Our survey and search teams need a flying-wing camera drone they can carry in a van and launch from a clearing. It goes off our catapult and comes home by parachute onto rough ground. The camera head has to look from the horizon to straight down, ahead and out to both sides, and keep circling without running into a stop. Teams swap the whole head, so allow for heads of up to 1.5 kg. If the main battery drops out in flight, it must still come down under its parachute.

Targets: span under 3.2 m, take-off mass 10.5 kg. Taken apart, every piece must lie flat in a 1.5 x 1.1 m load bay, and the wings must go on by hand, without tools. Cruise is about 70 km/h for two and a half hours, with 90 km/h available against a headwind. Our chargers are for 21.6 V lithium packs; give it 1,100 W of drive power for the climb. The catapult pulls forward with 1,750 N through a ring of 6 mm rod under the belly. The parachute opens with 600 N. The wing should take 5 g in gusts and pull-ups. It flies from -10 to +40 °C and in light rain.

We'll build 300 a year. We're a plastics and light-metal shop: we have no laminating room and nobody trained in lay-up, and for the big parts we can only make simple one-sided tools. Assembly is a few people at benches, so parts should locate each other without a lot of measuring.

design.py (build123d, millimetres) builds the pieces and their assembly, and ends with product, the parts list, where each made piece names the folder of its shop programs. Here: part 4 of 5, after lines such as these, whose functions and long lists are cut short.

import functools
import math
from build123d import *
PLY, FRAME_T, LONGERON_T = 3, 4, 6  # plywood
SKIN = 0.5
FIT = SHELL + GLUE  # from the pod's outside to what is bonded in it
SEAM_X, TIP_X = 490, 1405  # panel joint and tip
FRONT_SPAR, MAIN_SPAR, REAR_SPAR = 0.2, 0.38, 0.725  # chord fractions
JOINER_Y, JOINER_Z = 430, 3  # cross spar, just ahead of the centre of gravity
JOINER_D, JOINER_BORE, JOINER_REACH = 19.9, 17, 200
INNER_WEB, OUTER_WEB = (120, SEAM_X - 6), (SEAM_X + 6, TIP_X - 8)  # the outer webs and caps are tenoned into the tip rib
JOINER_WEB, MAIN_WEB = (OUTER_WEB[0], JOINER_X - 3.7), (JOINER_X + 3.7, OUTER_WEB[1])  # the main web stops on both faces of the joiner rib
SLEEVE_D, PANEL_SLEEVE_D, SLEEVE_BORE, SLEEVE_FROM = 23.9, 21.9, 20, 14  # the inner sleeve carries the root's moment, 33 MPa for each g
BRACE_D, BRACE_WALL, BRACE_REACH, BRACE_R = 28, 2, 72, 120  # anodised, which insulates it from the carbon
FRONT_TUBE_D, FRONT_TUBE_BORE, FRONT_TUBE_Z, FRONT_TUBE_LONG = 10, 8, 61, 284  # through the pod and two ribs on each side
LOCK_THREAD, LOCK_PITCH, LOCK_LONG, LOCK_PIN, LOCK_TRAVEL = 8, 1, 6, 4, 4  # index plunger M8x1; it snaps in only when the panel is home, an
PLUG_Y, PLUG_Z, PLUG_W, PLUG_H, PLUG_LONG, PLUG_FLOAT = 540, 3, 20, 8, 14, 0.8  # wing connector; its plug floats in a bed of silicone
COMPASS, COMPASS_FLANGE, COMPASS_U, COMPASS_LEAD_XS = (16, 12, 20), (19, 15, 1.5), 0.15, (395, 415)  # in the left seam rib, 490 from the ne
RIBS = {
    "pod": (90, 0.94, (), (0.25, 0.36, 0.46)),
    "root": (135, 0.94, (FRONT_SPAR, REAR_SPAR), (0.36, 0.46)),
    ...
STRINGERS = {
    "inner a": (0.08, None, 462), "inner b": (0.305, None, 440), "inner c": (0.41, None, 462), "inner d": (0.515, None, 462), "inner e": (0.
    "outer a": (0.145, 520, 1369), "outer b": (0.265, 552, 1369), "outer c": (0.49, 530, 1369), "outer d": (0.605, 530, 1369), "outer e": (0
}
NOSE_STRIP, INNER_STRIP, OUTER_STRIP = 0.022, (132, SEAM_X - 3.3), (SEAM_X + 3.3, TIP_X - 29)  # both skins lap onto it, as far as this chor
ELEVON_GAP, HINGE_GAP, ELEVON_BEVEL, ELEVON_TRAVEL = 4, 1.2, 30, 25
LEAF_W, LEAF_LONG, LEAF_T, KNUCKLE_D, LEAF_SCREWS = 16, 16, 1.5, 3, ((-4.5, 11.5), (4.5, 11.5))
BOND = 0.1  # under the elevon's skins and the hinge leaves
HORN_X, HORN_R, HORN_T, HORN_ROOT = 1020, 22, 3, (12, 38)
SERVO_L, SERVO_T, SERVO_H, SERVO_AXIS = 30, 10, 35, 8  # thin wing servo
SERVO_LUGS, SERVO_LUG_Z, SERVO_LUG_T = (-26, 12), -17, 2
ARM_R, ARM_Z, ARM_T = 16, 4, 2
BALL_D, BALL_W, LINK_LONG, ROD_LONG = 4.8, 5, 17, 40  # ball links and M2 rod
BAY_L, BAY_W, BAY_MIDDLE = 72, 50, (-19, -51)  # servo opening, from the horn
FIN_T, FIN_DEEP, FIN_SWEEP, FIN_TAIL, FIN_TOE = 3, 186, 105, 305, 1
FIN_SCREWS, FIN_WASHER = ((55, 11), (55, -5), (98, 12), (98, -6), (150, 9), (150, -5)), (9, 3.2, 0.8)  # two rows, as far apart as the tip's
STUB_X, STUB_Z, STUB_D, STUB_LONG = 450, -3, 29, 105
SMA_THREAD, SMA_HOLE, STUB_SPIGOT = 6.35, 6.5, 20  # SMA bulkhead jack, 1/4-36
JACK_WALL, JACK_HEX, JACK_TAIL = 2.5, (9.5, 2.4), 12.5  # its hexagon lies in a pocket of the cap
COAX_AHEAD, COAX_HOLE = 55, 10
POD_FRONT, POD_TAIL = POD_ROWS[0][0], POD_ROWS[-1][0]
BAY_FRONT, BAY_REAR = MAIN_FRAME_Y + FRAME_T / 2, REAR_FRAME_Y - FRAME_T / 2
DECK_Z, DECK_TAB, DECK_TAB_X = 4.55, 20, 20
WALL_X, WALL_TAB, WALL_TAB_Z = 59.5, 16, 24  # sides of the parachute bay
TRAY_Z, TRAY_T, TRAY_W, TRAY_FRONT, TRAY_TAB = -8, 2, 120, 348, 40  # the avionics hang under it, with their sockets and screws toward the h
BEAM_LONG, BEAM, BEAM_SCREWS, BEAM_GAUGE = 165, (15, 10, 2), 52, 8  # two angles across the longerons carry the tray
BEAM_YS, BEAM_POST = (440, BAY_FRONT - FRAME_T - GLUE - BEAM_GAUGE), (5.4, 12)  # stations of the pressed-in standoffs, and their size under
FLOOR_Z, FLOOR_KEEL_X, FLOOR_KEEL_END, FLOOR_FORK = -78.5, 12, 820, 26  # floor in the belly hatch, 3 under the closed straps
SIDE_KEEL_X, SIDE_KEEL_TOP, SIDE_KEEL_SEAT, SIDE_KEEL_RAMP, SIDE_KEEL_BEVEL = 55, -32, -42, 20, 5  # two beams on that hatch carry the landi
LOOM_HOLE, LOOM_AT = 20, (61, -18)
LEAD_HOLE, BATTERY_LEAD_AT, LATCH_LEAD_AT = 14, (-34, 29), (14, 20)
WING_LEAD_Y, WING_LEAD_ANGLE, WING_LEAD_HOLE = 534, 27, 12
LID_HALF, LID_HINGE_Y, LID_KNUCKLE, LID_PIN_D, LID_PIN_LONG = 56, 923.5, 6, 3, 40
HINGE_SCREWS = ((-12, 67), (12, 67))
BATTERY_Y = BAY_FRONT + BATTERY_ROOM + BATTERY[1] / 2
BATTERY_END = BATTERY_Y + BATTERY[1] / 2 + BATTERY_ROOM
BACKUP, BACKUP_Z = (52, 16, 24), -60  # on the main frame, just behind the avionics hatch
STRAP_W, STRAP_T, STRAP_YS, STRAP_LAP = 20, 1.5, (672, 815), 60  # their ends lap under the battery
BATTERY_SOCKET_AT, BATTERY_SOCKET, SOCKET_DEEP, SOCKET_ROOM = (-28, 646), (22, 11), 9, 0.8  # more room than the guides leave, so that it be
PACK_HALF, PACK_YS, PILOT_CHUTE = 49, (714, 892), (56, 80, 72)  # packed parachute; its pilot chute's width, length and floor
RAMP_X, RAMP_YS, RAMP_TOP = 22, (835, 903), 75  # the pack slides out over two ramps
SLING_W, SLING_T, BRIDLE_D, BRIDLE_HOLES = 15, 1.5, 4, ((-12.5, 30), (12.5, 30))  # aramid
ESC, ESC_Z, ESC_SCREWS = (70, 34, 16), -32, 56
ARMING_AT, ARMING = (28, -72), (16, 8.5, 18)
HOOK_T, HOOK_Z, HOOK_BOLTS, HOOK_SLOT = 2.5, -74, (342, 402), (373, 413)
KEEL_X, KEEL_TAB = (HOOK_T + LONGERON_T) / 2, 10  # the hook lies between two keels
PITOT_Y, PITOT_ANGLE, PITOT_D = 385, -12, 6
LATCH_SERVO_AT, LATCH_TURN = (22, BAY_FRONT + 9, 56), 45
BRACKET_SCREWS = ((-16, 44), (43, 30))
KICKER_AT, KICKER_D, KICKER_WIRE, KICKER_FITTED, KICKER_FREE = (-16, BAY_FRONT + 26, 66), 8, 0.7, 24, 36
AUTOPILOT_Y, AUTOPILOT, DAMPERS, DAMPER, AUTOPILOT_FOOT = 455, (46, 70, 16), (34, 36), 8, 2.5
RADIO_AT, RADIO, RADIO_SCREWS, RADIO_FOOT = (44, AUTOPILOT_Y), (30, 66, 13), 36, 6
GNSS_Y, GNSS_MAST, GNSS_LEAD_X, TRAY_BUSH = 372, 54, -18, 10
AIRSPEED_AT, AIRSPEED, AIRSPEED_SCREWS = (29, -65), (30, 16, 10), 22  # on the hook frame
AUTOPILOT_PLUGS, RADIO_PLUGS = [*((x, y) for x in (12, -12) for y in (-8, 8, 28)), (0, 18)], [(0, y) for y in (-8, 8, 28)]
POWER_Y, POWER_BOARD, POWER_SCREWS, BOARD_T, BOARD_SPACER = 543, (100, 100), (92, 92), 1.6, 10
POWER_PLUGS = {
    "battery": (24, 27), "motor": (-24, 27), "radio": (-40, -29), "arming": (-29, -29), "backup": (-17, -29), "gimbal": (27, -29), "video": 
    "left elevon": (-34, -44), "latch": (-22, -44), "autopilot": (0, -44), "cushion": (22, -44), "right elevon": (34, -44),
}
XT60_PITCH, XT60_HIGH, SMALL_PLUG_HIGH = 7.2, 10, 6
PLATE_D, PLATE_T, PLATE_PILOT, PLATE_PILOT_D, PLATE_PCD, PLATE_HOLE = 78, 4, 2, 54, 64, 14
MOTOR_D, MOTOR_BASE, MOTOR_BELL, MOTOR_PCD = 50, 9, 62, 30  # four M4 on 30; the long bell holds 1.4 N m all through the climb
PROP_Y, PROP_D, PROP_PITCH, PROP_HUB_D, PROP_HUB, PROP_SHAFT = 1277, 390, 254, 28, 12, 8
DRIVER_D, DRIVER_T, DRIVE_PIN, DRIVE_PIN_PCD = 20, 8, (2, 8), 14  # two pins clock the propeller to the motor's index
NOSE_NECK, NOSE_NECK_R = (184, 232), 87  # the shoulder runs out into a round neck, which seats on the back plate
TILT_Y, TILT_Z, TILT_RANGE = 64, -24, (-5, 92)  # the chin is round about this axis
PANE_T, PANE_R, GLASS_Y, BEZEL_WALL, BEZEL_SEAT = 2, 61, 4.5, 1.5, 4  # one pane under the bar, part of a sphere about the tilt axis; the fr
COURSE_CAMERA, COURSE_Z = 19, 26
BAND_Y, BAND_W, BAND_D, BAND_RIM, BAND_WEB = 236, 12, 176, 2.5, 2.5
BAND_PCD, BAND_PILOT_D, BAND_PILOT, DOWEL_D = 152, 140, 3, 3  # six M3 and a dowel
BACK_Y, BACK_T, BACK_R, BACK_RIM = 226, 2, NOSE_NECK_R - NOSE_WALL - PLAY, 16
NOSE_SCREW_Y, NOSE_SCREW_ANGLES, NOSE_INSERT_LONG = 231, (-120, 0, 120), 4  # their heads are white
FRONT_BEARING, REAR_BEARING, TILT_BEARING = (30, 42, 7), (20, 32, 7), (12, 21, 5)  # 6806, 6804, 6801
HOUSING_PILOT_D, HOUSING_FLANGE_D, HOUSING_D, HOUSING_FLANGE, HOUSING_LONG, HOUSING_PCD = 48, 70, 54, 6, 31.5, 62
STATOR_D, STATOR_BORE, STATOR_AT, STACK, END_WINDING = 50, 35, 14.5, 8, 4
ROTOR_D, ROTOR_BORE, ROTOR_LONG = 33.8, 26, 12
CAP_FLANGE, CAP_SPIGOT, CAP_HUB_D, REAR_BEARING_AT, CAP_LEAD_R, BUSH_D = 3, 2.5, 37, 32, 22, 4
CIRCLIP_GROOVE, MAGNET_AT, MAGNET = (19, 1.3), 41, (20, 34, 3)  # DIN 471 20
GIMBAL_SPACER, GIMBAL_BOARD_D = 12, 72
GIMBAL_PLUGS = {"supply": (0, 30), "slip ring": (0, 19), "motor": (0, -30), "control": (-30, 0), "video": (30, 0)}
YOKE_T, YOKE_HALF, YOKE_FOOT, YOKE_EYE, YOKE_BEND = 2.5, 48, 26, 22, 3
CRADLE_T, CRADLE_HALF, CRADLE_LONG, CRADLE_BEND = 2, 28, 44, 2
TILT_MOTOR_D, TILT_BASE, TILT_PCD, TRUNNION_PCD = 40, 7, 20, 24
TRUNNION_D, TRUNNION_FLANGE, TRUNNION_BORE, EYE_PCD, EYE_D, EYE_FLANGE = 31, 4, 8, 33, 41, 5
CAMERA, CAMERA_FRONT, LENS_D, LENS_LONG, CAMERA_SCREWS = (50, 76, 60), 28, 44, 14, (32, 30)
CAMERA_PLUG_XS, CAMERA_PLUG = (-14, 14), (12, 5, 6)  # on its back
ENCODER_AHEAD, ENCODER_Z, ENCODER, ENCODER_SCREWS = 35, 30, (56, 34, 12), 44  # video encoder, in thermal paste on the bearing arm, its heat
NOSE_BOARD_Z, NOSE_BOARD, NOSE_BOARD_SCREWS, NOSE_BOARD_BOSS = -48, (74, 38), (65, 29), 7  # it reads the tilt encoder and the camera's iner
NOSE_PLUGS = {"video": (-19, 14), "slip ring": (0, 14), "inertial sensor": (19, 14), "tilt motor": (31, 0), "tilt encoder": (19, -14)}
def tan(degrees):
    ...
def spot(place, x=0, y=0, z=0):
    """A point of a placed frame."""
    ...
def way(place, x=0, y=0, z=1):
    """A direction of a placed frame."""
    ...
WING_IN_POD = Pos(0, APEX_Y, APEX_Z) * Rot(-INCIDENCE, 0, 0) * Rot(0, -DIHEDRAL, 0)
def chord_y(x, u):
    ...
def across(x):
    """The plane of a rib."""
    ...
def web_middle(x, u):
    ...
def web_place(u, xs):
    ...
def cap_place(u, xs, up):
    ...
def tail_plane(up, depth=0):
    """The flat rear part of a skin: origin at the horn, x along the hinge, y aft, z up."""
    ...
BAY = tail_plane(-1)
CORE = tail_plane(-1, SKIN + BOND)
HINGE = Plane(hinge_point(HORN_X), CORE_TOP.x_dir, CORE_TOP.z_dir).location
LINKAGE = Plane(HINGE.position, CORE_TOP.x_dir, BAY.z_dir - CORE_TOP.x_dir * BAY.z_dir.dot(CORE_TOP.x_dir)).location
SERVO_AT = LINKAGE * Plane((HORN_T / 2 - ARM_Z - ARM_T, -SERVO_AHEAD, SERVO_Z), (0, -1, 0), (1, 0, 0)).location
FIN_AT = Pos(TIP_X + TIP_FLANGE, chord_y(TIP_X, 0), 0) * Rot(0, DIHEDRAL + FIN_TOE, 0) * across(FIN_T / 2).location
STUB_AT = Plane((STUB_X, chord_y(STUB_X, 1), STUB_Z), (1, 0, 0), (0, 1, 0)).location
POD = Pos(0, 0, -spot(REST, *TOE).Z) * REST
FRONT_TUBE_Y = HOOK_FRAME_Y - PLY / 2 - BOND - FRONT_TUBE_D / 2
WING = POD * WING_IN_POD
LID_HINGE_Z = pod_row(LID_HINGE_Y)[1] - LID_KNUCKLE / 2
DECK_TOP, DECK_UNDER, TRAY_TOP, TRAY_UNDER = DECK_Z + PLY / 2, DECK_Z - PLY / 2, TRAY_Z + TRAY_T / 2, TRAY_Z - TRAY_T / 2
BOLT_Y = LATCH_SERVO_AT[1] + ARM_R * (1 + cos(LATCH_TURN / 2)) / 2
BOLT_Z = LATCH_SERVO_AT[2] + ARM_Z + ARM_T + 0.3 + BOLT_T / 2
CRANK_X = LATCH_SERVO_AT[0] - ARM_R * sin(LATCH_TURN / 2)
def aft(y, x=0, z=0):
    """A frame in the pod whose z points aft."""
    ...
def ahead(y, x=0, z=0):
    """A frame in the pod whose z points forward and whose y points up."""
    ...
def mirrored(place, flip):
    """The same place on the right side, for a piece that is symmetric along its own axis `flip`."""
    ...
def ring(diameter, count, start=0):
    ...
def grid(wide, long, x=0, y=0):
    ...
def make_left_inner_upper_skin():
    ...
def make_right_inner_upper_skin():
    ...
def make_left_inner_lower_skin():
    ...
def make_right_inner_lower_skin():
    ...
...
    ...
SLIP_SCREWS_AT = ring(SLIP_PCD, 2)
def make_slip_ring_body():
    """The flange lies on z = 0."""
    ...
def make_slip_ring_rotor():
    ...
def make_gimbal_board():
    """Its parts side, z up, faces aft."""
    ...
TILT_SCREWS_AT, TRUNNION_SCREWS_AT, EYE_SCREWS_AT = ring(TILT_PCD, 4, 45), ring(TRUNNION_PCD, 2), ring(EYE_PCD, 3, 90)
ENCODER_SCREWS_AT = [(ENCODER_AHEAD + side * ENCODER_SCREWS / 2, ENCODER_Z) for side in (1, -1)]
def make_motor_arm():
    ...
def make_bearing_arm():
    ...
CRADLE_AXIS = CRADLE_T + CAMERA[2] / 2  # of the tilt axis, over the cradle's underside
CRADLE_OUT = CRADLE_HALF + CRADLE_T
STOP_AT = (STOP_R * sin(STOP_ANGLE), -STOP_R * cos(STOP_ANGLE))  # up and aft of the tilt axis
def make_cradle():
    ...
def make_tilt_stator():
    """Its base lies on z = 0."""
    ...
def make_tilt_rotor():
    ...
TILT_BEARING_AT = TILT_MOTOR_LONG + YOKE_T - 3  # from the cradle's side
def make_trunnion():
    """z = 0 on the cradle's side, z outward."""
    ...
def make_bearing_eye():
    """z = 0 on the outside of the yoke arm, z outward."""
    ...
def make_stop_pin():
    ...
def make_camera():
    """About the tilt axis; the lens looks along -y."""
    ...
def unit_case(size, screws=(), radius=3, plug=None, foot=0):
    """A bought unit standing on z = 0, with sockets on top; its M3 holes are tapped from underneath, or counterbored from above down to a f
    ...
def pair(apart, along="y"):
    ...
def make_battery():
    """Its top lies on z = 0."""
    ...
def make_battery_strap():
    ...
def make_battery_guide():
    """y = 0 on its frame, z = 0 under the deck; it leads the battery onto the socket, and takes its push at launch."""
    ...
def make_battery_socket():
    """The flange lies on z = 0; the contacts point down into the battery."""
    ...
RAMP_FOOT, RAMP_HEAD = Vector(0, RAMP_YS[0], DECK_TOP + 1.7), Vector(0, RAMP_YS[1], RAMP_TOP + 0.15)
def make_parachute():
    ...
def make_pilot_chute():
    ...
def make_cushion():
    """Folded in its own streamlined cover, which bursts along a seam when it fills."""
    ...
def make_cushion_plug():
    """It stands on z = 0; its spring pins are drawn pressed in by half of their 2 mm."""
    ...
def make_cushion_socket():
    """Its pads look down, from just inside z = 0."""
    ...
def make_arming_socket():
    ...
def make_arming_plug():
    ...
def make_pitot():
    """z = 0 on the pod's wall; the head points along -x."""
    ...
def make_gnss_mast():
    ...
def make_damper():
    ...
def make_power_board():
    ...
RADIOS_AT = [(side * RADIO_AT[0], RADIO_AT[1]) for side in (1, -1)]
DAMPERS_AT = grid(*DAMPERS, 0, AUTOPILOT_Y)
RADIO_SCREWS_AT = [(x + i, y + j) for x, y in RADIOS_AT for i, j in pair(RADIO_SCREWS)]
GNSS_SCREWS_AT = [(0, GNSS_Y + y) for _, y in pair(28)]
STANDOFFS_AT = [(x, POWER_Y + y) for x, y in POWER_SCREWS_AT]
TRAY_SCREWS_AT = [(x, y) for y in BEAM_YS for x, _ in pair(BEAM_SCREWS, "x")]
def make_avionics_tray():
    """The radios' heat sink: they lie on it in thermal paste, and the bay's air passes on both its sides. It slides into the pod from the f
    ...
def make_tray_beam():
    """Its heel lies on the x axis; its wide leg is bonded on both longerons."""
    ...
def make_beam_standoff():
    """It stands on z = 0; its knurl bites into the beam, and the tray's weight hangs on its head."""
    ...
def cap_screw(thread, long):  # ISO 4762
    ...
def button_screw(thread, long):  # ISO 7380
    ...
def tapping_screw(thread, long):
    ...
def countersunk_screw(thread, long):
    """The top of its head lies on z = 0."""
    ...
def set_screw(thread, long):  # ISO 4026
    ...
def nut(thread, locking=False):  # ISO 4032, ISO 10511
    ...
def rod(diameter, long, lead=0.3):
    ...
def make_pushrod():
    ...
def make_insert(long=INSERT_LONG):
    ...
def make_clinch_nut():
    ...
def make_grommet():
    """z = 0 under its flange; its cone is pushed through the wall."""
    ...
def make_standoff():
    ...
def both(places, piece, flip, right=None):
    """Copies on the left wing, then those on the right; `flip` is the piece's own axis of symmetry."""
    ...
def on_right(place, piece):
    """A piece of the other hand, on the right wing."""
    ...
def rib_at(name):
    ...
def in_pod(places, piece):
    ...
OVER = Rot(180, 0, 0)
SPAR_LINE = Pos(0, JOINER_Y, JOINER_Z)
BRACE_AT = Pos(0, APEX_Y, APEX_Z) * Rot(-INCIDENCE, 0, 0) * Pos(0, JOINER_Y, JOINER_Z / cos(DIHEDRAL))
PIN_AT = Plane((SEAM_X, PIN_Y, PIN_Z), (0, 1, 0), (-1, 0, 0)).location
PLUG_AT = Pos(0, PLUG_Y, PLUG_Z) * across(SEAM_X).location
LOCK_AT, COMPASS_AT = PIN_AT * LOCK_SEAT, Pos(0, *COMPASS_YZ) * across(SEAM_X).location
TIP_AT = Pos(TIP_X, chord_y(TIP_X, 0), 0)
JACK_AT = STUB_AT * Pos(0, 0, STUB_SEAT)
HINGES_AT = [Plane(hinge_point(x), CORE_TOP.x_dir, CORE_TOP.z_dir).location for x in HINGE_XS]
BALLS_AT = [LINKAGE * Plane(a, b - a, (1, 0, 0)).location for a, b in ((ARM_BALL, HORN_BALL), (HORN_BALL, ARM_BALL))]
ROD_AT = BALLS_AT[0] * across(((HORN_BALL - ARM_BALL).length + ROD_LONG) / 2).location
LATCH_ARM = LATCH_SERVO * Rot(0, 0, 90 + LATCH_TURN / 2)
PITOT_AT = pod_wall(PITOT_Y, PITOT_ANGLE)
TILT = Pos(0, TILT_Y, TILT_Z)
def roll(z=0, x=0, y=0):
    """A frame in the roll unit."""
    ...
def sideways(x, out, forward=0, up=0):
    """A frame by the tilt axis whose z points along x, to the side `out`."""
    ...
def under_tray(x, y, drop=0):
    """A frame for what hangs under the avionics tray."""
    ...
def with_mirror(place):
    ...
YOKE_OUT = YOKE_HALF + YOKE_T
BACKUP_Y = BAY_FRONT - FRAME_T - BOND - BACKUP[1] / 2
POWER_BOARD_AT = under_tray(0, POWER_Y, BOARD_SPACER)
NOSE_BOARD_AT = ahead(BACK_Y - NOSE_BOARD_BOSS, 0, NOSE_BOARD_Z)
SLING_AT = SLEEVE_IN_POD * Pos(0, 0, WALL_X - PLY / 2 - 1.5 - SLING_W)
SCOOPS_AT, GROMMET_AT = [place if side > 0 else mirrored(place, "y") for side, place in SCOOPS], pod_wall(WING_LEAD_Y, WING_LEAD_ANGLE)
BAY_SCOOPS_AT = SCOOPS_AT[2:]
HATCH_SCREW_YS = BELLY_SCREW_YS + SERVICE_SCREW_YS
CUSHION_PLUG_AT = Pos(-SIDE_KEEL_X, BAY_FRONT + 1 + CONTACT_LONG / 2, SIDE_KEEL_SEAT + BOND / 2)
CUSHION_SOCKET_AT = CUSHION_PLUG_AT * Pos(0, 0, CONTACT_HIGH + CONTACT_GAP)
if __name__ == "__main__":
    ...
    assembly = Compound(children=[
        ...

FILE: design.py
        *in_pod([across(side * WALL_X).location for side in (1, -1)], make_bay_wall()),  # Bay wall
        *in_pod([across(side * RAMP_X).location for side in (1, -1)], make_ramp()),  # Ramp
        POD * make_lid_sill(),  # Lid sill-1
        POD * make_lid_seal(),  # Lid seal-1
        POD * make_left_belly_sill(),  # Left belly sill-1
        POD * make_right_belly_sill(),  # Right belly sill-1
        POD * make_avionics_sill(),  # Avionics sill-1
        *in_pod(SCOOPS_AT, make_air_scoop()),  # Air scoop
        *in_pod(BAY_SCOOPS_AT, make_air_screen()),  # Air screen
        *in_pod(with_mirror(GROMMET_AT), make_grommet()),  # Grommet
        POD * BRACE_AT * make_dihedral_brace(),  # Dihedral brace-1
        POD * Pos(0, FRONT_TUBE_Y, FRONT_TUBE_Z) * across(-FRONT_TUBE_LONG / 2).location * tube(FRONT_TUBE_D, FRONT_TUBE_BORE, FRONT_TUBE_LONG, 0.5),  # Front tube-1
        *in_pod([across(side * KEEL_X).location for side in (1, -1)], make_hook_keel()),  # Hook keel
        POD * Pos(0, HOOK_BOLTS[1], HOOK_Z) * across(0).location * make_launch_hook(),  # Launch hook-1
        *in_pod([across(-KEEL_X - LONGERON_T / 2).location * Pos(y, HOOK_Z, -0.8) * OVER for y in HOOK_BOLTS], cap_screw(4, 25)),  # Hook bolt
        *in_pod([across(side * (KEEL_X + LONGERON_T / 2)).location * Pos(y, HOOK_Z) * facing for side, facing in ((1, Pos()), (-1, OVER)) for y in HOOK_BOLTS], tube(9, 4.3, 0.8)),  # Hook washer
        *in_pod([across(KEEL_X + LONGERON_T / 2).location * Pos(y, HOOK_Z, 0.8) for y in HOOK_BOLTS], nut(4, True)),  # Hook nut
        POD * make_belly_hatch(),  # Belly hatch-1
        *in_pod([across(side * FLOOR_KEEL_X).location for side in (1, -1)], make_floor_keel()),  # Floor keel
        POD * Pos(0, 0, FLOOR_Z) * make_cushion_floor(),  # Cushion floor-1
        POD * across(SIDE_KEEL_X).location * make_left_side_keel(),  # Left side keel-1
        POD * mirrored(across(SIDE_KEEL_X).location, "x") * make_right_side_keel(),  # Right side keel-1
        POD * CUSHION_PLUG_AT * make_cushion_plug(),  # Cushion plug-1
        POD * CUSHION_SOCKET_AT * make_cushion_socket(),  # Cushion socket-1
        POD * make_avionics_hatch(),  # Avionics hatch-1
        POD * make_front_lug(),  # Front lug-1
        POD * make_rear_lug(),  # Rear lug-1
        *in_pod([belly(y) * Pos(0, 0, -FIT) for y in HATCH_SCREW_YS], make_insert()),  # Hatch insert
        *in_pod([belly(y) * Pos(0, 0, 0.05) for y in HATCH_SCREW_YS], button_screw(3, 8)),  # Hatch screw
        POD * make_parachute_lid(),  # Parachute lid-1
        POD * make_lid_knuckle(),  # Lid knuckle-1
        POD * make_lid_catch(),  # Lid catch-1
        POD * Pos(0, LID_HINGE_Y, LID_HINGE_Z) * make_lid_hinge(),  # Lid hinge-1
        POD * lid_axis(-LID_PIN_LONG / 2) * rod(LID_PIN_D, LID_PIN_LONG),  # Lid pin-1
        *in_pod([ahead(BAY_REAR, x, z) for x, z in HINGE_SCREWS], tapping_screw(2.9, 13)),  # Lid hinge screw
        POD * make_latch_bracket(),  # Latch bracket-1
        *in_pod([ahead(BAY_FRONT - FRAME_T, x, z) for x, z in BRACKET_SCREWS], tapping_screw(2.9, 13)),  # Bracket screw
        POD * LATCH_SERVO * make_servo_case(),  # Latch servo-1
        POD * LATCH_ARM * make_servo_arm(),  # Latch servo arm-1
        *in_pod([aft(LATCH_SERVO_AT[1] + SERVO_LUG_T / 2, x, z) for x, z in LATCH_LUGS], tapping_screw(2.2, 6.5)),  # Latch servo screw
        POD * LATCH_ARM * Pos(ARM_R, 0, ARM_Z + ARM_T) * make_crank_pin(),  # Crank pin-1
        POD * Pos(CRANK_X, BOLT_Y, BOLT_Z) * make_latch_bolt(),  # Latch bolt-1
        POD * Pos(*KICKER_AT) * make_kicker_spring(),  # Kicker spring-1
        POD * make_parachute(),  # Parachute-1
        POD * make_pilot_chute(),  # Pilot chute-1
        *in_pod(with_mirror(SLING_AT), tube(BRACE_D + 2 * SLING_T, BRACE_D, SLING_W)),  # Bridle sling
        POD * make_cushion(),  # Landing cushion-1
        POD * Pos(0, BATTERY_Y, DECK_Z - PLY / 2) * make_battery(),  # Battery-1
        *in_pod([Pos(0, y, DECK_Z - PLY / 2) for y in STRAP_YS], make_battery_strap()),  # Battery strap
        *in_pod([Pos(0, BAY_FRONT + BOND, DECK_UNDER), Pos(0, BATTERY_END - BOND, DECK_UNDER) * Rot(0, 0, 180)], make_battery_guide()),  # Battery guide
        POD * Pos(*BATTERY_SOCKET_AT, DECK_TOP) * make_battery_socket(),  # Battery socket-1
        POD * Pos(0, BACKUP_Y, BACKUP_Z - BACKUP[2] / 2) * unit_case(BACKUP),  # Backup cell-1
        POD * Pos(ARMING_AT[0], ARMING_Y, ARMING_AT[1]) * make_arming_socket(),  # Arming socket-1
        POD * Pos(ARMING_AT[0], ARMING_Y, ARMING_AT[1]) * make_arming_plug(),  # Arming plug-1
        POD * aft(BAY_REAR + FRAME_T, 0, ESC_Z) * unit_case(ESC, pair(ESC_SCREWS, "x")),  # Motor controller-1
        *in_pod([ahead(BAY_REAR, x, ESC_Z) for x, _ in pair(ESC_SCREWS, "x")], button_screw(3, 8)),  # Controller screw
        POD * PITOT_AT * make_pitot(),  # Pitot-1
        POD * ahead(HOOK_Y, *AIRSPEED_AT) * unit_case(AIRSPEED, pair(AIRSPEED_SCREWS, "x")),  # Airspeed sensor-1
        *in_pod([aft(HOOK_Y + PLY, *at) for at in AIRSPEED_SCREWS_AT], button_screw(3, 8)),  # Sensor screw
        # Propeller drive
        *in_pod([aft(PLATE_Y, x, z) for x, z in PLATE_SCREWS_AT], make_insert()),  # Tail insert
        POD * aft(PLATE_Y) * make_motor_plate(),  # Motor plate-1
        *in_pod([aft(PLATE_Y + PLATE_T, x, z) for x, z in PLATE_SCREWS_AT], button_screw(3, 10)),  # Plate screw
        POD * aft(MOTOR_Y) * make_motor_stator(),  # Motor stator-1
        POD * aft(MOTOR_Y) * make_motor_rotor(),  # Motor rotor-1
        *in_pod([aft(PLATE_Y + PLATE_T, x, z) for x, z in ring(MOTOR_PCD, 4)], button_screw(4, 12)),  # Motor screw
        POD * aft(PROP_Y - DRIVER_T) * make_drive_washer(),  # Drive washer-1
        POD * Pos(0, PROP_Y - DRIVER_T / 2, 0) * across(PROP_SHAFT / 2 - 0.6 + 6).location * set_screw(4, 6),  # Drive set screw-1
        *in_pod([aft(PROP_Y - DRIVE_PIN[1] / 2 - 0.5) * Pos(*at) for at in DRIVE_PINS_AT], rod(*DRIVE_PIN, 0.2)),  # Drive pin
        POD * aft(PROP_Y) * make_propeller(),  # Propeller-1
        POD * aft(PROP_Y + PROP_HUB) * tube(16, 8.4, 1.6),  # Propeller washer-1
        POD * aft(PROP_Y + PROP_HUB + 1.6) * nut(8, True),  # Propeller nut-1
        # Avionics
        *in_pod([Pos(0, y + BEAM_GAUGE, TRAY_TOP + BEAM_POST[1] - BEAM[2]) * Rot(0, 0, 180) for y in BEAM_YS], make_tray_beam()),  # Tray beam
        *in_pod([Pos(*at, TRAY_TOP) for at in TRAY_SCREWS_AT], make_beam_standoff()),  # Beam standoff
        POD * Pos(0, 0, TRAY_Z) * make_avionics_tray(),  # Avionics tray-1
        *in_pod([under_tray(*at) for at in TRAY_SCREWS_AT], button_screw(3, 8)),  # Tray screw
        *in_pod([Pos(*at, TRAY_TOP) for at in DAMPERS_AT + RADIO_SCREWS_AT], make_clinch_nut()),  # Tray nut
        POD * Pos(GNSS_LEAD_X, GNSS_Y, TRAY_UNDER) * OVER * cable_bush(TRAY_BUSH, 8, TRAY_T + 1, 1),  # Tray bush-1
        *in_pod([Pos(*at, TRAY_UNDER - DAMPER) for at in DAMPERS_AT], make_damper()),  # Damper
        POD * under_tray(0, AUTOPILOT_Y, DAMPER) * unit_case(AUTOPILOT, grid(*DAMPERS), plug=AUTOPILOT_PLUGS, foot=AUTOPILOT_FOOT),  # Autopilot-1
        *in_pod([under_tray(*at, DAMPER + AUTOPILOT_FOOT) for at in DAMPERS_AT], button_screw(3, 6)),  # Autopilot screw
        POD * under_tray(*RADIOS_AT[0]) * unit_case(RADIO, pair(RADIO_SCREWS), plug=RADIO_PLUGS, foot=RADIO_FOOT),  # Radio modem-1
        POD * under_tray(*RADIOS_AT[1]) * unit_case(RADIO, pair(RADIO_SCREWS), plug=RADIO_PLUGS, foot=RADIO_FOOT),  # Video transmitter-1
        *in_pod([under_tray(*at, RADIO_FOOT) for at in RADIO_SCREWS_AT], button_screw(3, 10)),  # Radio screw
        POD * Pos(0, GNSS_Y, TRAY_TOP) * make_gnss_mast(),  # Satellite receiver-1
        *in_pod([under_tray(*at) for at in GNSS_SCREWS_AT], button_screw(3, 6)),  # Mast screw
        *in_pod([under_tray(*at) for at in STANDOFFS_AT], make_standoff()),  # Standoff
        POD * POWER_BOARD_AT * make_power_board(),  # Power board-1
        *in_pod([under_tray(*at, BOARD_SPACER + BOARD_T) for at in STANDOFFS_AT], button_screw(3, 6)),  # Board screw
        *in_pod([Pos(*at, TRAY_TOP) for at in STANDOFFS_AT], button_screw(3, 6)),  # Standoff screw
        # Roll unit
        *in_pod([ahead(BAND_BACK, x, z) for x, z in BAND_SCREWS_AT], make_insert()),  # Front insert
        POD * ahead(POD_FRONT + 7, *DOWEL_AT) * rod(DOWEL_D, 10),  # Band dowel-1
        POD * ahead((BAND_BACK + POD_FRONT) / 2) * make_band_gasket(),  # Band gasket-1
        POD * aft(BAND_Y) * make_band(),  # Band-1
        *in_pod([ahead(BAND_BACK - BAND_WEB, x, z) for x, z in BAND_SCREWS_AT], button_screw(3, 10)),  # Band screw
        POD * roll() * make_roll_housing(),  # Roll housing-1
        *in_pod([ahead(BAND_BACK - BAND_WEB, x, z) for x, z in HOUSING_SCREWS_AT], button_screw(3, 8)),  # Housing screw
        POD * roll() * bearing_ring(FRONT_BEARING, True),  # Front bearing outer-1
        POD * roll() * bearing_ring(FRONT_BEARING, False),  # Front bearing inner-1
        POD * roll() * make_roll_shaft(),  # Roll shaft-1
        POD * roll(STATOR_AT) * make_roll_stator(),  # Roll stator-1
        POD * roll(ROTOR_AT) * tube(ROTOR_D, ROTOR_BORE, ROTOR_LONG),  # Roll rotor-1
        POD * roll(HOUSING_LONG) * make_roll_cap(),  # Roll cap-1
        POD * roll(HOUSING_LONG + CAP_FLANGE, 0, -CAP_LEAD_R) * cable_bush(BUSH_D, 3, 6, 1),  # Lead bush-1
        POD * roll(REAR_BEARING_AT) * bearing_ring(REAR_BEARING, True),  # Rear bearing outer-1
        POD * roll(REAR_BEARING_AT) * bearing_ring(REAR_BEARING, False),  # Rear bearing inner-1
        POD * roll(CIRCLIP_AT + 0.05) * make_circlip(),  # Circlip-1
        POD * roll(MAGNET_AT) * tube(MAGNET[1], MAGNET[0] + 0.05, MAGNET[2]),  # Magnet ring-1
        *in_pod([roll(HOUSING_LONG + CAP_FLANGE, *at) for at in TIE_SCREWS_AT], tube(6, 3.2, GIMBAL_SPACER)),  # Board spacer
        POD * aft(GIMBAL_BOARD_Y) * make_gimbal_board(),  # Gimbal board-1
        *in_pod([aft(GIMBAL_BOARD_Y + BOARD_T, *at) for at in TIE_SCREWS_AT], cap_screw(3, 40)),  # Tie screw
        POD * aft(GIMBAL_BOARD_Y + BOARD_T) * make_slip_ring_body(),  # Slip ring-1
        POD * aft(GIMBAL_BOARD_Y + BOARD_T) * make_slip_ring_rotor(),  # Slip ring rotor-1
        *in_pod([aft(GIMBAL_BOARD_Y + BOARD_T + 1.5, *at) for at in SLIP_SCREWS_AT], cap_screw(2, 5)),  # Slip ring screw
        *in_pod([ahead(GIMBAL_BOARD_Y, *at) for at in SLIP_SCREWS_AT], nut(2)),  # Slip ring nut
        # Nose
        POD * aft(BACK_Y) * make_back_plate(),  # Back plate-1
        *in_pod([nose_screw(angle, BACK_R - 0.2) for angle in NOSE_SCREW_ANGLES], make_insert(NOSE_INSERT_LONG)),  # Nose insert
        POD * NOSE_BOARD_AT * make_nose_board(),  # Nose board-1
        *in_pod([NOSE_BOARD_AT * Pos(*at, BOARD_T) for at in grid(*NOSE_BOARD_SCREWS)], tapping_screw(2.9, 9.5)),  # Nose board screw
        POD * ahead(BACK_Y) * make_motor_arm(),  # Motor arm-1
        POD * ahead(BACK_Y) * make_bearing_arm(),  # Bearing arm-1
        POD * across(-YOKE_HALF).location * Pos(BACK_Y - ENCODER_AHEAD, ENCODER_Z) * unit_case(ENCODER, pair(ENCODER_SCREWS, "x")),  # Video encoder-1
        *in_pod([across(-YOKE_OUT).location * Pos(BACK_Y - forward, up) * OVER for forward, up in ENCODER_SCREWS_AT], button_screw(3, 8)),  # Encoder screw
        *in_pod([ahead(BACK_Y - YOKE_T, *at) for at in SHAFT_SCREWS_AT], cap_screw(3, 12)),  # Yoke screw
        POD * sideways(YOKE_HALF, -1) * make_tilt_stator(),  # Tilt stator-1
        POD * sideways(YOKE_HALF, -1) * make_tilt_rotor(),  # Tilt rotor-1
        *in_pod([sideways(YOKE_OUT, 1, *at) for at in TILT_SCREWS_AT], button_screw(3, 6)),  # Tilt stator screw
        *in_pod([sideways(CRADLE_HALF, -1, *at) for at in TILT_SCREWS_AT], button_screw(3, 6)),  # Tilt rotor screw
        POD * TILT * Pos(0, 0, -CRADLE_AXIS) * make_cradle(),  # Cradle-1
        POD * sideways(CRADLE_HALF, -1, -STOP_AT[1], STOP_AT[0]) * make_clinch_nut(),  # Clinch nut-1
        POD * sideways(CRADLE_OUT, 1, -STOP_AT[1], STOP_AT[0]) * make_stop_pin(),  # Stop pin-1
        POD * sideways(-CRADLE_OUT, -1) * make_trunnion(),  # Trunnion-1
        *in_pod([sideways(-CRADLE_HALF, 1, forward, up) for up, forward in TRUNNION_SCREWS_AT], make_clinch_nut()),  # Trunnion nut
        *in_pod([sideways(-CRADLE_OUT - TRUNNION_FLANGE, -1, forward, up) for up, forward in TRUNNION_SCREWS_AT], button_screw(3, 8)),  # Trunnion screw
        POD * sideways(-YOKE_OUT, -1) * Rot(0, 0, -90) * make_bearing_eye(),  # Bearing eye-1
        *in_pod([sideways(-YOKE_HALF, 1, *at) for at in EYE_SCREWS_AT], button_screw(3, 6)),  # Eye screw
        POD * sideways(-CRADLE_OUT - TILT_BEARING_AT, -1) * bearing_ring(TILT_BEARING, True),  # Tilt bearing outer-1
        POD * sideways(-CRADLE_OUT - TILT_BEARING_AT, -1) * bearing_ring(TILT_BEARING, False),  # Tilt bearing inner-1
        POD * TILT * make_camera(),  # Camera-1
        *in_pod([TILT * Pos(*at, -CRADLE_AXIS) * OVER for at in grid(*CAMERA_SCREWS)], cap_screw(2, 6)),  # Camera screw
        POD * make_nose_shell(),  # Nose shell-1
        POD * make_window_bezel(),  # Window bezel-1
        POD * make_window_pane(),  # Window pane-1
        POD * ahead(GLASS_Y + PANE_T) * make_arch_glass(),  # Arch glass-1
        POD * ahead(COURSE_Y, 0, COURSE_Z) * make_course_camera(),  # Course camera-1
        *in_pod([nose_screw(angle, NOSE_NECK_R + 0.05) for angle in NOSE_SCREW_ANGLES], button_screw(3, 8)),  # Nose screw
        # Centre section of the wing
        WING * make_left_inner_upper_skin(),  # Left inner upper skin-1
        WING * make_left_inner_lower_skin(),  # Left inner lower skin-1
        on_right(Pos(), make_right_inner_upper_skin()),  # Right inner upper skin-1
        on_right(Pos(), make_right_inner_lower_skin()),  # Right inner lower skin-1
        WING * strip_place(INNER_STRIP) * make_left_inner_nose_strip(),  # Left inner nose strip-1
        on_right(strip_place(INNER_STRIP), make_right_inner_nose_strip()),  # Right inner nose strip-1
        *both(stringer_place("inner a"), make_inner_stringer_a(), "z"),  # Inner stringer a
        *both(stringer_place("inner b"), make_inner_stringer_b(), "z"),  # Inner stringer b

        *both(stringer_place("inner c"), make_inner_stringer_c(), "z"),  # Inner stringer c
        *both(stringer_place("inner d"), make_inner_stringer_d(), "z"),  # Inner stringer d
        *both(stringer_place("inner e"), make_inner_stringer_e(), "z"),  # Inner stringer e
        *both(stringer_place("inner f"), make_inner_stringer_f(), "z"),  # Inner stringer f
        *both(rib_at("pod"), make_pod_rib(), "z"),  # Pod rib
        *both(rib_at("root"), make_root_rib(), "z"),  # Root rib
        *both(rib_at("inner"), make_inner_rib(), "z"),  # Inner rib
        *both(rib_at("seam"), make_seam_rib(), "z"),  # Seam rib
        *both(web_place(FRONT_SPAR, INNER_WEB), make_inner_front_web(), "z"),  # Inner front web
        *both(web_place(REAR_SPAR, INNER_WEB), make_inner_rear_web(), "z"),  # Inner rear web
        *both([cap_place(FRONT_SPAR, INNER_WEB, up) for up in (-1, 1)], spar_cap(FRONT_SPAR, INNER_WEB), "y"),  # Inner spar cap
        *both(SPAR_LINE * across(SLEEVE_FROM).location, tube(SLEEVE_D, SLEEVE_BORE, INNER_SLEEVE), "y"),  # Inner sleeve
        *both(PIN_AT, make_pin_socket(), "x"),  # Pin socket
        *both(LOCK_AT, make_lock_body(), "y"),  # Panel lock
        *both(LOCK_AT, make_lock_plunger(), "y"),  # Lock plunger
        WING * COMPASS_AT * make_compass(),  # Compass-1
        *both(PLUG_AT * OVER, wing_connector(False), "y"),  # Wing socket
        WING * STUB_AT * make_left_stub_fairing(),  # Left stub fairing-1
        on_right(STUB_AT, make_right_stub_fairing()),  # Right stub fairing-1
        *both(STUB_AT, make_jack_cap(), "x"),  # Jack cap
        *both(STUB_AT * CAP_SCREW_AT, tapping_screw(2.9, 9.5), "x"),  # Cap screw
        *both(JACK_AT, make_antenna_jack(), "y"),  # Antenna jack
        *both(JACK_AT * Pos(0, 0, -JACK_TAIL), make_coax_plug(), "y"),  # Coax plug
        *both(JACK_AT, tube(10, SMA_HOLE, 0.5), "y"),  # Jack washer
        *both(JACK_AT * Pos(0, 0, 0.5), make_jack_nut(), "y"),  # Jack nut
        *both(JACK_AT, make_antenna(), "y"),  # Antenna
        # Outer panels
        WING * make_left_outer_upper_skin(),  # Left outer upper skin-1
        WING * make_left_outer_lower_skin(),  # Left outer lower skin-1
        on_right(Pos(), make_right_outer_upper_skin()),  # Right outer upper skin-1
        on_right(Pos(), make_right_outer_lower_skin()),  # Right outer lower skin-1
        WING * strip_place(OUTER_STRIP) * make_left_outer_nose_strip(),  # Left outer nose strip-1
        on_right(strip_place(OUTER_STRIP), make_right_outer_nose_strip()),  # Right outer nose strip-1
        *both(stringer_place("outer a"), make_outer_stringer_a(), "z"),  # Outer stringer a
        *both(stringer_place("outer b"), make_outer_stringer_b(), "z"),  # Outer stringer b
        *both(stringer_place("outer c"), make_outer_stringer_c(), "z"),  # Outer stringer c
        *both(stringer_place("outer d"), make_outer_stringer_d(), "z"),  # Outer stringer d
        *both(stringer_place("outer e"), make_outer_stringer_e(), "z"),  # Outer stringer e
        *both(rib_at("panel"), make_panel_rib(), "z"),  # Panel rib
        *both(rib_at("joiner"), make_joiner_rib(), "z"),  # Joiner rib
        *both(rib_at("elevon"), make_elevon_rib(), "z"),  # Elevon rib
        *both(rib_at("outer"), make_outer_rib(), "z"),  # Outer rib
        *both(rib_at("end"), make_end_rib(), "z"),  # End rib
        *both(web_place(MAIN_SPAR, JOINER_WEB), make_joiner_web(), "z"),  # Joiner web
        *both(web_place(MAIN_SPAR, MAIN_WEB), make_main_web(), "z"),  # Main web
        *both(web_place(REAR_SPAR, OUTER_WEB), make_outer_rear_web(), "z"),  # Outer rear web
        *both([cap_place(MAIN_SPAR, OUTER_WEB, up) for up in (-1, 1)], spar_cap(MAIN_SPAR, OUTER_WEB), "y"),  # Outer spar cap
        *both(SPAR_LINE * across(SEAM_X + 0.05).location, tube(PANEL_SLEEVE_D, SLEEVE_BORE, OUTER_SLEEVE), "y"),  # Outer sleeve
        *both(SPAR_LINE * across(SEAM_X - JOINER_REACH).location, tube(JOINER_D, JOINER_BORE, 2 * JOINER_REACH, 1), "y"),  # Joiner
        *both(PIN_AT, make_rear_pin(), "y"),  # Rear pin
        *both(PLUG_AT, wing_connector(True), "y"),  # Wing plug
        WING * TIP_AT * make_left_tip_rib(),  # Left tip rib-1
        on_right(TIP_AT, make_right_tip_rib()),  # Right tip rib-1
        *both([FIN_AT * Pos(*at, -FIN_T / 2) for at in FIN_SCREWS], make_insert(), "y"),  # Tip insert
        *both(FIN_AT, make_fin(), "z"),  # Fin
        *both([FIN_AT * Pos(*at, FIN_T / 2) for at in FIN_SCREWS], tube(*FIN_WASHER), "y"),  # Fin washer
        *both([FIN_AT * Pos(*at, FIN_T / 2 + FIN_WASHER[2]) for at in FIN_SCREWS], button_screw(3, 10), "y"),  # Fin screw
        # Elevons and their servos
        WING * CORE.location * make_left_elevon_core(),  # Left elevon core-1
        on_right(CORE.location, make_right_elevon_core()),  # Right elevon core-1
        *both(tail_plane(1, SKIN / 2).location, make_elevon_upper_skin(), "z"),  # Elevon upper skin
        *both(tail_plane(-1, SKIN / 2).location, make_elevon_lower_skin(), "z"),  # Elevon lower skin
        *both(LINKAGE * across(0).location, make_elevon_horn(), "z"),  # Elevon horn
        *both(HINGES_AT, hinge_leaf(-1), "x"),  # Fixed hinge leaf
        *both(HINGES_AT, hinge_leaf(1), "x"),  # Moving hinge leaf
        *both(HINGES_AT, make_hinge_block(), "x"),  # Hinge block
        *both([hinge * Pos(*at, KNUCKLE_D / 2) for hinge in HINGES_AT for at in LEAF_SCREWS], countersunk_screw(2, 6), "x"),  # Leaf screw
        *both(BAY.location * Pos(*BAY_MIDDLE, FRAME_Z), make_servo_frame(), "x"),  # Servo frame
        WING * BAY.location * make_left_servo_cover(),  # Left servo cover-1
        on_right(BAY.location, make_right_servo_cover()),  # Right servo cover-1
        *both([BAY.location * Pos(*at) * OVER for at in BAY_SCREWS_AT], tapping_screw(2.2, 6.5), "y"),  # Cover screw
        *both(SERVO_AT, make_servo_case(), "y"),  # Elevon servo
        *both(SERVO_AT * Rot(0, 0, 90), make_servo_arm(), "y"),  # Elevon servo arm
        *both([servo_lug(x) * Pos(0, 0, SERVO_LUG_T) for x in SERVO_LUGS], tapping_screw(2.2, 6.5), "y"),  # Servo screw
        *both(BALLS_AT, make_link_socket(), "y"),  # Link socket
        *both(BALLS_AT, make_link_ball(), "y"),  # Link ball
        *both(ROD_AT, make_pushrod(), "y"),  # Pushrod
        *both([ball * Pos(0, 0, BALL_W / 2) for ball in BALLS_AT], cap_screw(2, 10), "y"),  # Link screw
        *both([ball * Pos(0, 0, -BALL_W / 2 - thick) * OVER for ball, thick in zip(BALLS_AT, (ARM_T, HORN_T))], nut(2), "y"),  # Link nut
    ])

    def made(material, finish, *names, **more):
        return {name: {"folder": name.lower().replace(" ", "_"), "material": material, "finish": finish, **more} for name in names}

    def standard(size, *names):
        return {name: {"bought": size} for name in names}

    def unit(sold_as, finish, grams, *threads, **more):
        return {"bought": sold_as, "finish": finish, "grams": grams, **({"threads": list(threads)} if threads else {}), **more}

    def thread(d, at, first, last, male=False, pitch=None):
        return {"male": male, "d": d, "pitch": pitch or {2: 0.4, 3: 0.5, 4: 0.7, 8: 1.25}[d], "from": [*at, first], "to": [*at, last]}

    def tapped(d, points, first, last):
        return [thread(d, at, first, last) for at in points]

    def hands(name):
        return f"Left {name}", f"Right {name}"

    def all_of(name, count):
        return [f"{name}-{k + 1}" for k in range(count)]

    def of(side, name, count=1):
        """The copies of a piece on the left (0) or the right (1) wing."""
        return [f"{name}-{side * count + k + 1}" for k in range(count)]

    def own(side, *names):
        return [f"{hands(name)[side]}-1" for name in names]

    def each(side, *names):
        return [f"{name}-{side + 1}" for name in names]

    def joined(how, these, those):
        return [[a, b, how] for a in these for b in those]

    def xyz(vector, side=0):
        return [round(v, 4) for v in (-vector.X if side else vector.X, vector.Y, vector.Z)]

    def of_pod(*point):
        return xyz(spot(POD, *point))

    def put(copies, towards=None, travel=0):
        return {"put": [copies] if isinstance(copies, str) else copies, **({"from": list(towards), "travel": travel} if towards else {})}

    def group(name, *steps_):
        return {"group": name, "steps": list(steps_)}

    def lead(d, finish, corners, body="frame", end_body=None):
        """A cable through corner points in the pod's frame, bent round each corner."""
        points = [spot(POD, *corner) for corner in corners]
        runs = [b - a for a, b in zip(points, points[1:])]
        through = [(points[0], runs[0])]
        for k, (before, after) in enumerate(zip(runs, runs[1:])):
            room = min(before.length * (0.49 if k else 0.95), after.length * (0.49 if k < len(runs) - 2 else 0.95))
            reach = min(max(5 * d * tan(before.get_angle(after) / 2), d), room)
            through += [(points[k + 1] - before.normalized() * reach, before), (points[k + 1] + after.normalized() * reach, after)]
        through = [[body, xyz(at), xyz(run.normalized())] for at, run in through] + [[end_body or body, xyz(points[-1]), xyz(runs[-1].normalized())]]
        return {"d": d, "finish": finish, "through": through}

    def dropped(socket, low):
        """The start of a lead from a socket that faces down."""
        return socket, (*socket[:2], low)

    def jumper(d, finish, a, b, low):
        return lead(d, finish, [*dropped(a, low), *dropped(b, low)[::-1]])

    def on_power_board(name, pole=0):
        x, y = POWER_PLUGS[name]
        return tuple(spot(POWER_BOARD_AT, x + pole * XT60_PITCH / 2, y, BOARD_T + (XT60_HIGH if pole else SMALL_PLUG_HIGH)))

    def on_autopilot(socket):
        return tuple(spot(under_tray(0, AUTOPILOT_Y, DAMPER), *AUTOPILOT_PLUGS[socket], AUTOPILOT[2] + 4))

    def on_radio(side, socket):
        return tuple(spot(under_tray(*RADIOS_AT[side]), *RADIO_PLUGS[socket], RADIO[2] + 4))

    def on_gimbal_board(name, behind=0):
        return tuple(spot(aft(GIMBAL_BOARD_Y + BOARD_T), *GIMBAL_PLUGS[name], SMALL_PLUG_HIGH + behind))

    def on_nose_board(name, before=0):
        return tuple(spot(NOSE_BOARD_AT, *NOSE_PLUGS[name], BOARD_T + SMALL_PLUG_HIGH + before))

    def on_encoder(behind, up, x=ENCODER[2] - YOKE_HALF):
        return x, BACK_Y - ENCODER_AHEAD + behind, ENCODER_Z + up

    def in_wing(side, *points):
        return [xyz(spot(WING_IN_POD, *point), side) for point in points]

    def through_root(side, socket, low, aside):
        """From a socket round the tray's edge, through the grommet and three ribs, over the sleeve and aft through the stringers."""
        wall = [spot(GROMMET_AT, aside, 0, out) for out in (-22, 9)]
        inboard = [Vector(wall[0].X, WING_LEAD_Y - 14 + 2 * aside, low), *wall]
        outboard = [rib_hole(name, RIBS["root"][3][0], aside) for name in ("root", "inner")] + [(STUB_X - 45, JOINER_Y - 12 + aside, 19), (STUB_X - 2 * aside, JOINER_Y + 14, 19), (STUB_X, JOINER_Y + 36, PLUG_Z + aside)]
        return [*dropped(socket, low), *(xyz(point, side) for point in inboard), *in_wing(side, *outboard)]

    def wing_cables(side):
        tail, low, channel = chord_y(STUB_X, 1), web_middle(STUB_X, REAR_SPAR), RIBS["joiner"][3][0]
        plug = tail + STUB_SEAT - JACK_TAIL + COAX_PLUG[0] - COAX_PLUG[2]
        return [
            lead(3, SIGNAL, [*through_root(side, on_power_board(f"{SIDES[side]} elevon"), -43, 2), *in_wing(side, (STUB_X, PLUG_Y, PLUG_Z + 2), (SEAM_X - PLUG_LONG, PLUG_Y, PLUG_Z))]),
            lead(3, SIGNAL, in_wing(side, (SEAM_X + PLUG_LONG, PLUG_Y, PLUG_Z), (SEAM_X + 26, PLUG_Y, PLUG_Z), (530, chord_y(530, channel), PLUG_Z), rib_hole("joiner", channel), rib_hole("elevon", channel), *(spot(SERVO_AT, 4, 0, -SERVO_H - far) for far in (25, 0)))),
            # The coax lies in a bight, which lets the jack cap be drawn 50 out of its fairing.
            lead(2.5, "brown plastic", [*through_root(side, on_radio(side, 1), -37, -2), *in_wing(side, (STUB_X, 602, PLUG_Z - 2), (STUB_X - 40, 580, PLUG_Z - 2), (STUB_X - 49, 600, PLUG_Z - 2), (STUB_X, 626, low), (STUB_X, tail - COAX_AHEAD - 3, -1.5), (STUB_X, tail - COAX_AHEAD + 3, -7), (STUB_X, tail + 4, STUB_Z - 2), (STUB_X, plug - 10, STUB_Z), (STUB_X, plug, STUB_Z))]),
        ]

    def compass_lead():
        """Beside the left wing's leads, then forward through a stringer and the front web."""
        (y, z), (stringer_x, web_x), back = COMPASS_YZ, COMPASS_LEAD_XS, SEAM_X - COMPASS[2]
        wall = [spot(GROMMET_AT, 0, -2.6, out) for out in (-16, 9)]
        ribs = [Vector(rib_hole(name, RIBS["root"][3][0])) - Vector(0, 0, 4) for name in ("root", "inner")]
        holes_at = Vector(stringer_x, chord_y(stringer_x, STRINGERS["inner b"][0]), z), Vector(web_x, chord_y(web_x, FRONT_SPAR), web_middle(web_x, FRONT_SPAR))
        run = (holes_at[1] - holes_at[0]).normalized() * 20
        return lead(2, SIGNAL, [*dropped(on_autopilot(6), -58), (40, 480, -58), (wall[0].X + 5, WING_LEAD_Y - 50, -40), *wall, *in_wing(0, *ribs, holes_at[0] - run, holes_at[1] + run, (back - 14, y, z), (back, y, z))])

    def tilt_lead(name, aside):
        return lead(2, SIGNAL, [on_nose_board(name), on_nose_board(name, 22), (YOKE_HALF - 4, 125, TILT_Z + aside), (YOKE_HALF - 4, TILT_Y + math.sqrt((TILT_MOTOR_D / 2) ** 2 - aside**2), TILT_Z + aside)], "nose", "nose")

    def battery_lead(pole, finish):
        (x, z), top, plug = BATTERY_LEAD_AT, (BATTERY_SOCKET_AT[0] - pole * 5, BATTERY_SOCKET_AT[1], DECK_TOP + 10), on_power_board("battery", pole)
        x, edge, low = x - pole * 2.7, -61 + pole * 3, -50.5 + pole * 3
        return lead(POWER_LEAD, finish, [top, (*top[:2], z + 6), (x, BAY_FRONT, z), (x, BAY_FRONT - 20, z), (edge, plug[1] + pole * 9, z), (edge, plug[1], low), *dropped(plug, low)[::-1]])

    def motor_supply(pole, finish, *end):
        plug, x, z, low = on_power_board("motor", pole), LOOM_AT[0] + pole * 3, LOOM_AT[1] - 2, -50.5 - pole * 3
        return lead(POWER_LEAD, finish, [*dropped(plug, low), (x, plug[1], low), (x, plug[1] + 16, z), (x, BAY_REAR + FRAME_T + 12, z), *end])

    def motor_lead(d, finish, x):
        """It plugs in at the controller, and passes under the shield of the tail ring."""
        return lead(d, finish, [(x, ESC_BACK, ESC_Z), (x, PHASE_Y - 9, ESC_Z - 1), (x, PHASE_Y, -math.sqrt((MOTOR_D / 2) ** 2 - x * x))])

    def right_loom(socket, low, aside):
        """Inside the battery's leads, and aft through the frames."""
        return *dropped(socket, low), (-44 - aside, 535, low), (-47 - aside, 570, -33 + aside), (-LOOM_AT[0], 596, LOOM_AT[1] + aside)

    def pitot_hose(side):
        """Total pressure on one side, static pressure on the other."""
        x, z = AIRSPEED_AT[0] - side * 4, AIRSPEED_AT[1]
        return lead(3, "clear", [*(spot(PITOT_AT, -side * 1.6, 0, out) for out in (-12, -32)), (x, PITOT_Y - side * 1.6, z), (x, HOOK_Y - AIRSPEED[2], z)])

    def bridle_leg(side):
        top = spot(SLING_AT, 0, BRACE_D / 2 + SLING_T, SLING_W / 2)
        return lead(BRIDLE_D, CORD, [xyz(point, side) for point in (top, Vector(top.X - 4, top.Y - 8, 62), Vector(14, top.Y - 4, 66), Vector(14, PACK_YS[0], 66))])

    UP, DOWN, FORE, AFT, LEFT, RIGHT = (xyz(way(POD, *axis)) for axis in ((0, 0, 1), (0, 0, -1), (0, -1, 0), (0, 1, 0), (1, 0, 0), (-1, 0, 0)))
    SIDES = ("left", "right")
    WHITE, BLACK, ALUMINIUM = "white paint", "black plastic", "aluminium 6061-T6"
    SERVO = "thin wing servo 30 x 10 x 35, metal gears, 7.4 V, 1 N m"
    OUTRUNNER = "brushless outrunner motor 50 x 71 with index sensor, 400 KV, 22 V, 1100 W, rated 1.4 N m"
    ROLL_MOTOR = "frameless torque motor 50 x 8, bore 26, 0.25 N m"
    TILT_MOTOR = "gimbal motor 40 x 18 with encoder, 24 V, 0.1 N m"
    THIN_BEARING = "thin section bearing 30 x 42 x 7, radial, 2.9 kN"
    SLIP_RING = "capsule slip ring 12.5 x 20, 12 ways, 2 A"
    LOCK = "miniature index plunger M8x1, pin 4, travel 4, spring 4 to 10 N, no rest position"
    SMA_PITCH, POWER_LEAD = 0.706, 5  # 1/4-36; silicone wire of 6 mm2
    PLUS, MINUS, SIGNAL, CORD = "red rubber", "black rubber", "grey plastic", "yellow fabric"
    ESC_BACK, ARMING_BACK = BAY_REAR + FRAME_T + ESC[2], ARMING_Y + ARMING[1] / 2
    PHASE_Y, CAMERA_BACK = MOTOR_Y - MOTOR_BASE / 2, TILT_Y + CAMERA[1] - CAMERA_FRONT + CAMERA_PLUG[1]
    PACK_SLOPE_Y = RAMP_FOOT.Y + (BRIDLE_HOLES[0][1] - RAMP_FOOT.Z) * (RAMP_HEAD.Y - RAMP_FOOT.Y) / (RAMP_HEAD.Z - RAMP_FOOT.Z)
    INNER_STRINGERS, OUTER_STRINGERS = ({f"{part.capitalize()} stringer {name[-1]}": name for name in STRINGERS if name.startswith(part)} for part in ("inner", "outer"))

    def wing_joins(side):
        """The skins are bonded on at 45 degrees C, so that they lie taut on the spars below that; a bead of sealant closes the root."""
        inner, outer = own(side, "inner lower skin", "inner upper skin"), own(side, "outer lower skin", "outer upper skin")
        inner_ribs, outer_ribs = each(side, "Root rib", "Inner rib", "Seam rib"), each(side, "Panel rib", "Joiner rib", "Elevon rib", "Outer rib", "End rib")
        inner_caps, outer_caps = of(side, "Inner spar cap", 2), of(side, "Outer spar cap", 2)
        stringers = {**INNER_STRINGERS, **OUTER_STRINGERS}
        return [
            [*inner, "glue"], [*outer, "glue"],  # along the trailing edge
            *joined("glue", inner, inner_ribs + each(side, "Pod rib", "Inner rear web", *INNER_STRINGERS) + own(side, "inner nose strip", "stub fairing")),
            *joined("glue", outer, outer_ribs + each(side, "Outer rear web", *OUTER_STRINGERS) + own(side, "outer nose strip", "tip rib")),
            *([*each(side, piece, f"{rib_name.capitalize()} rib"), "glue"] for piece, name in stringers.items() for rib_name, (x, *_) in RIBS.items() if stringer_crosses(name, x)),
            ["Upper shell-1", inner[1], "glue"],
            *([cap, sheet, "glue"] for cap, sheet in zip(inner_caps + outer_caps, inner + outer)),
            *joined("glue", each(side, "Inner front web"), inner_caps + inner_ribs[:2]),
            *joined("glue", each(side, "Inner rear web"), inner_ribs[:2]),
            *joined("glue", each(side, "Joiner web"), outer_caps + outer_ribs[:2]),
            *joined("glue", each(side, "Main web"), outer_caps + outer_ribs[1:]),
            *joined("glue", each(side, "Outer rear web"), each(side, "Joiner rib", "Elevon rib", "End rib", "Servo frame") + of(side, "Fixed hinge leaf", 3)),
            *joined("glue", each(side, "Pod rib", "Root rib"), ["Front tube-1"]),
            # Sleeves, pin and socket are bonded on the pins of one master jig, so that any panel fits any aircraft.
            *joined("glue", each(side, "Inner sleeve"), inner_ribs + each(side, "Pod rib") + ["Dihedral brace-1"]),
            *joined("glue", each(side, "Outer sleeve"), outer_ribs[:2] + each(side, "Joiner")),
            *joined("glue", each(side, "Seam rib"), each(side, "Pin socket", "Wing socket")),
            *joined("glue", each(side, "Panel rib"), each(side, "Rear pin", "Wing plug")),
            *joined("glue", outer[:1], each(side, "Servo frame")),
            *joined("glue", outer[1:], of(side, "Fixed hinge leaf", 3)),
            *joined("glue", own(side, "tip rib"), outer_caps + each(side, "Main web", "Outer rear web", "End rib")),
            *joined("press", own(side, "tip rib"), of(side, "Tip insert", len(FIN_SCREWS))),
            *joined("glue", own(side, "elevon core"), each(side, "Elevon upper skin", "Elevon lower skin", "Elevon horn") + of(side, "Hinge block", 3)),
            *joined("glue", each(side, "Elevon upper skin"), of(side, "Moving hinge leaf", 3) + of(side, "Hinge block", 3) + each(side, "Elevon horn")),
            *([*parts, "glue"] for parts in zip(of(side, "Moving hinge leaf", 3), of(side, "Hinge block", 3))),
        ]

    def wing_bodies(side):
        name, balls, screws, nuts = SIDES[side], *(of(side, piece, 2) for piece in ("Link ball", "Link screw", "Link nut"))
        return {
            f"{name} elevon": own(side, "elevon core") + each(side, "Elevon upper skin", "Elevon lower skin", "Elevon horn") + of(side, "Moving hinge leaf", 3) + of(side, "Hinge block", 3) + of(side, "Leaf screw", 6) + [balls[1], screws[1], nuts[1]],
            f"{name} servo arm": each(side, "Elevon servo arm") + [balls[0], screws[0], nuts[0]],
            f"{name} pushrod": each(side, "Pushrod") + of(side, "Link socket", 2),
            f"{name} lock": each(side, "Lock plunger"),
        }

    def hinge_line(side, place):
        """Trailing edge up is positive on both wings."""
        axis = way(WING * HINGE, 1, 0, 0)
        return {"at": xyz(spot(WING * place), side), "axis": xyz(-axis if side else axis, side)}

    def wing_joints(side):
        name = SIDES[side]
        return [
            {"name": f"{name} elevon", "type": "hinge", "on": "frame", "moves": f"{name} elevon", **hinge_line(side, HINGE), "range": [-ELEVON_TRAVEL, ELEVON_TRAVEL]},
            {"name": f"{name} servo", "type": "hinge", "on": "frame", "moves": f"{name} servo arm", **hinge_line(side, SERVO_AT)},
            {"name": f"{name} ball link", "type": "hinge", "on": f"{name} servo arm", "moves": f"{name} pushrod", **hinge_line(side, BALLS_AT[0])},
            {"name": f"{name} panel lock", "type": "slide", "on": "frame", "moves": f"{name} lock", "at": xyz(spot(WING * LOCK_AT), side), "axis": xyz(way(WING * LOCK_AT), side), "range": [0, LOCK_TRAVEL]},
        ]

    def wing_ways(side):
        """Up, down, outboard and inboard of a wing, and a frame's own z."""
        def along(place, sign=1):
            return xyz(way(WING * place) * sign, side)

        return along(Pos()), along(Pos(), -1), along(rib_at("root")), along(rib_at("root"), -1), along

    def inner_wing_steps(side):
        name, (up, down, out, inboard, along), caps = SIDES[side], wing_ways(side), of(side, "Inner spar cap", 2)
        return [
            group(f"{name} inner wing",
                  put(own(side, "inner lower skin")), put([caps[0], *own(side, "inner nose strip")], up, 60), put(each(side, "Inner front web", "Inner rear web", *INNER_STRINGERS), up, 70),
                  put(each(side, "Pod rib", "Root rib", "Inner rib", "Seam rib"), up, 70), put(each(side, "Inner sleeve"), out, 490),
                  put(each(side, "Pin socket", "Wing socket"), inboard, 30), put(caps[1], up, 30), put(own(side, "inner upper skin"), up, 70)),
            put(f"@{name} inner wing", out, 110),
            put(own(side, "stub fairing"), along(STUB_AT), 160),
            group(f"{name} jack cap", put(each(side, "Jack cap")), put(each(side, "Antenna jack"), along(STUB_AT, -1), 30), put(each(side, "Jack washer"), along(STUB_AT), 20), put(each(side, "Jack nut"), along(STUB_AT), 20),
                  put(each(side, "Coax plug"), along(STUB_AT, -1), 15)),
            put(f"@{name} jack cap", along(STUB_AT), 30), put(each(side, "Cap screw"), down, 15),
            put(each(side, "Antenna"), along(STUB_AT), 20),
        ]
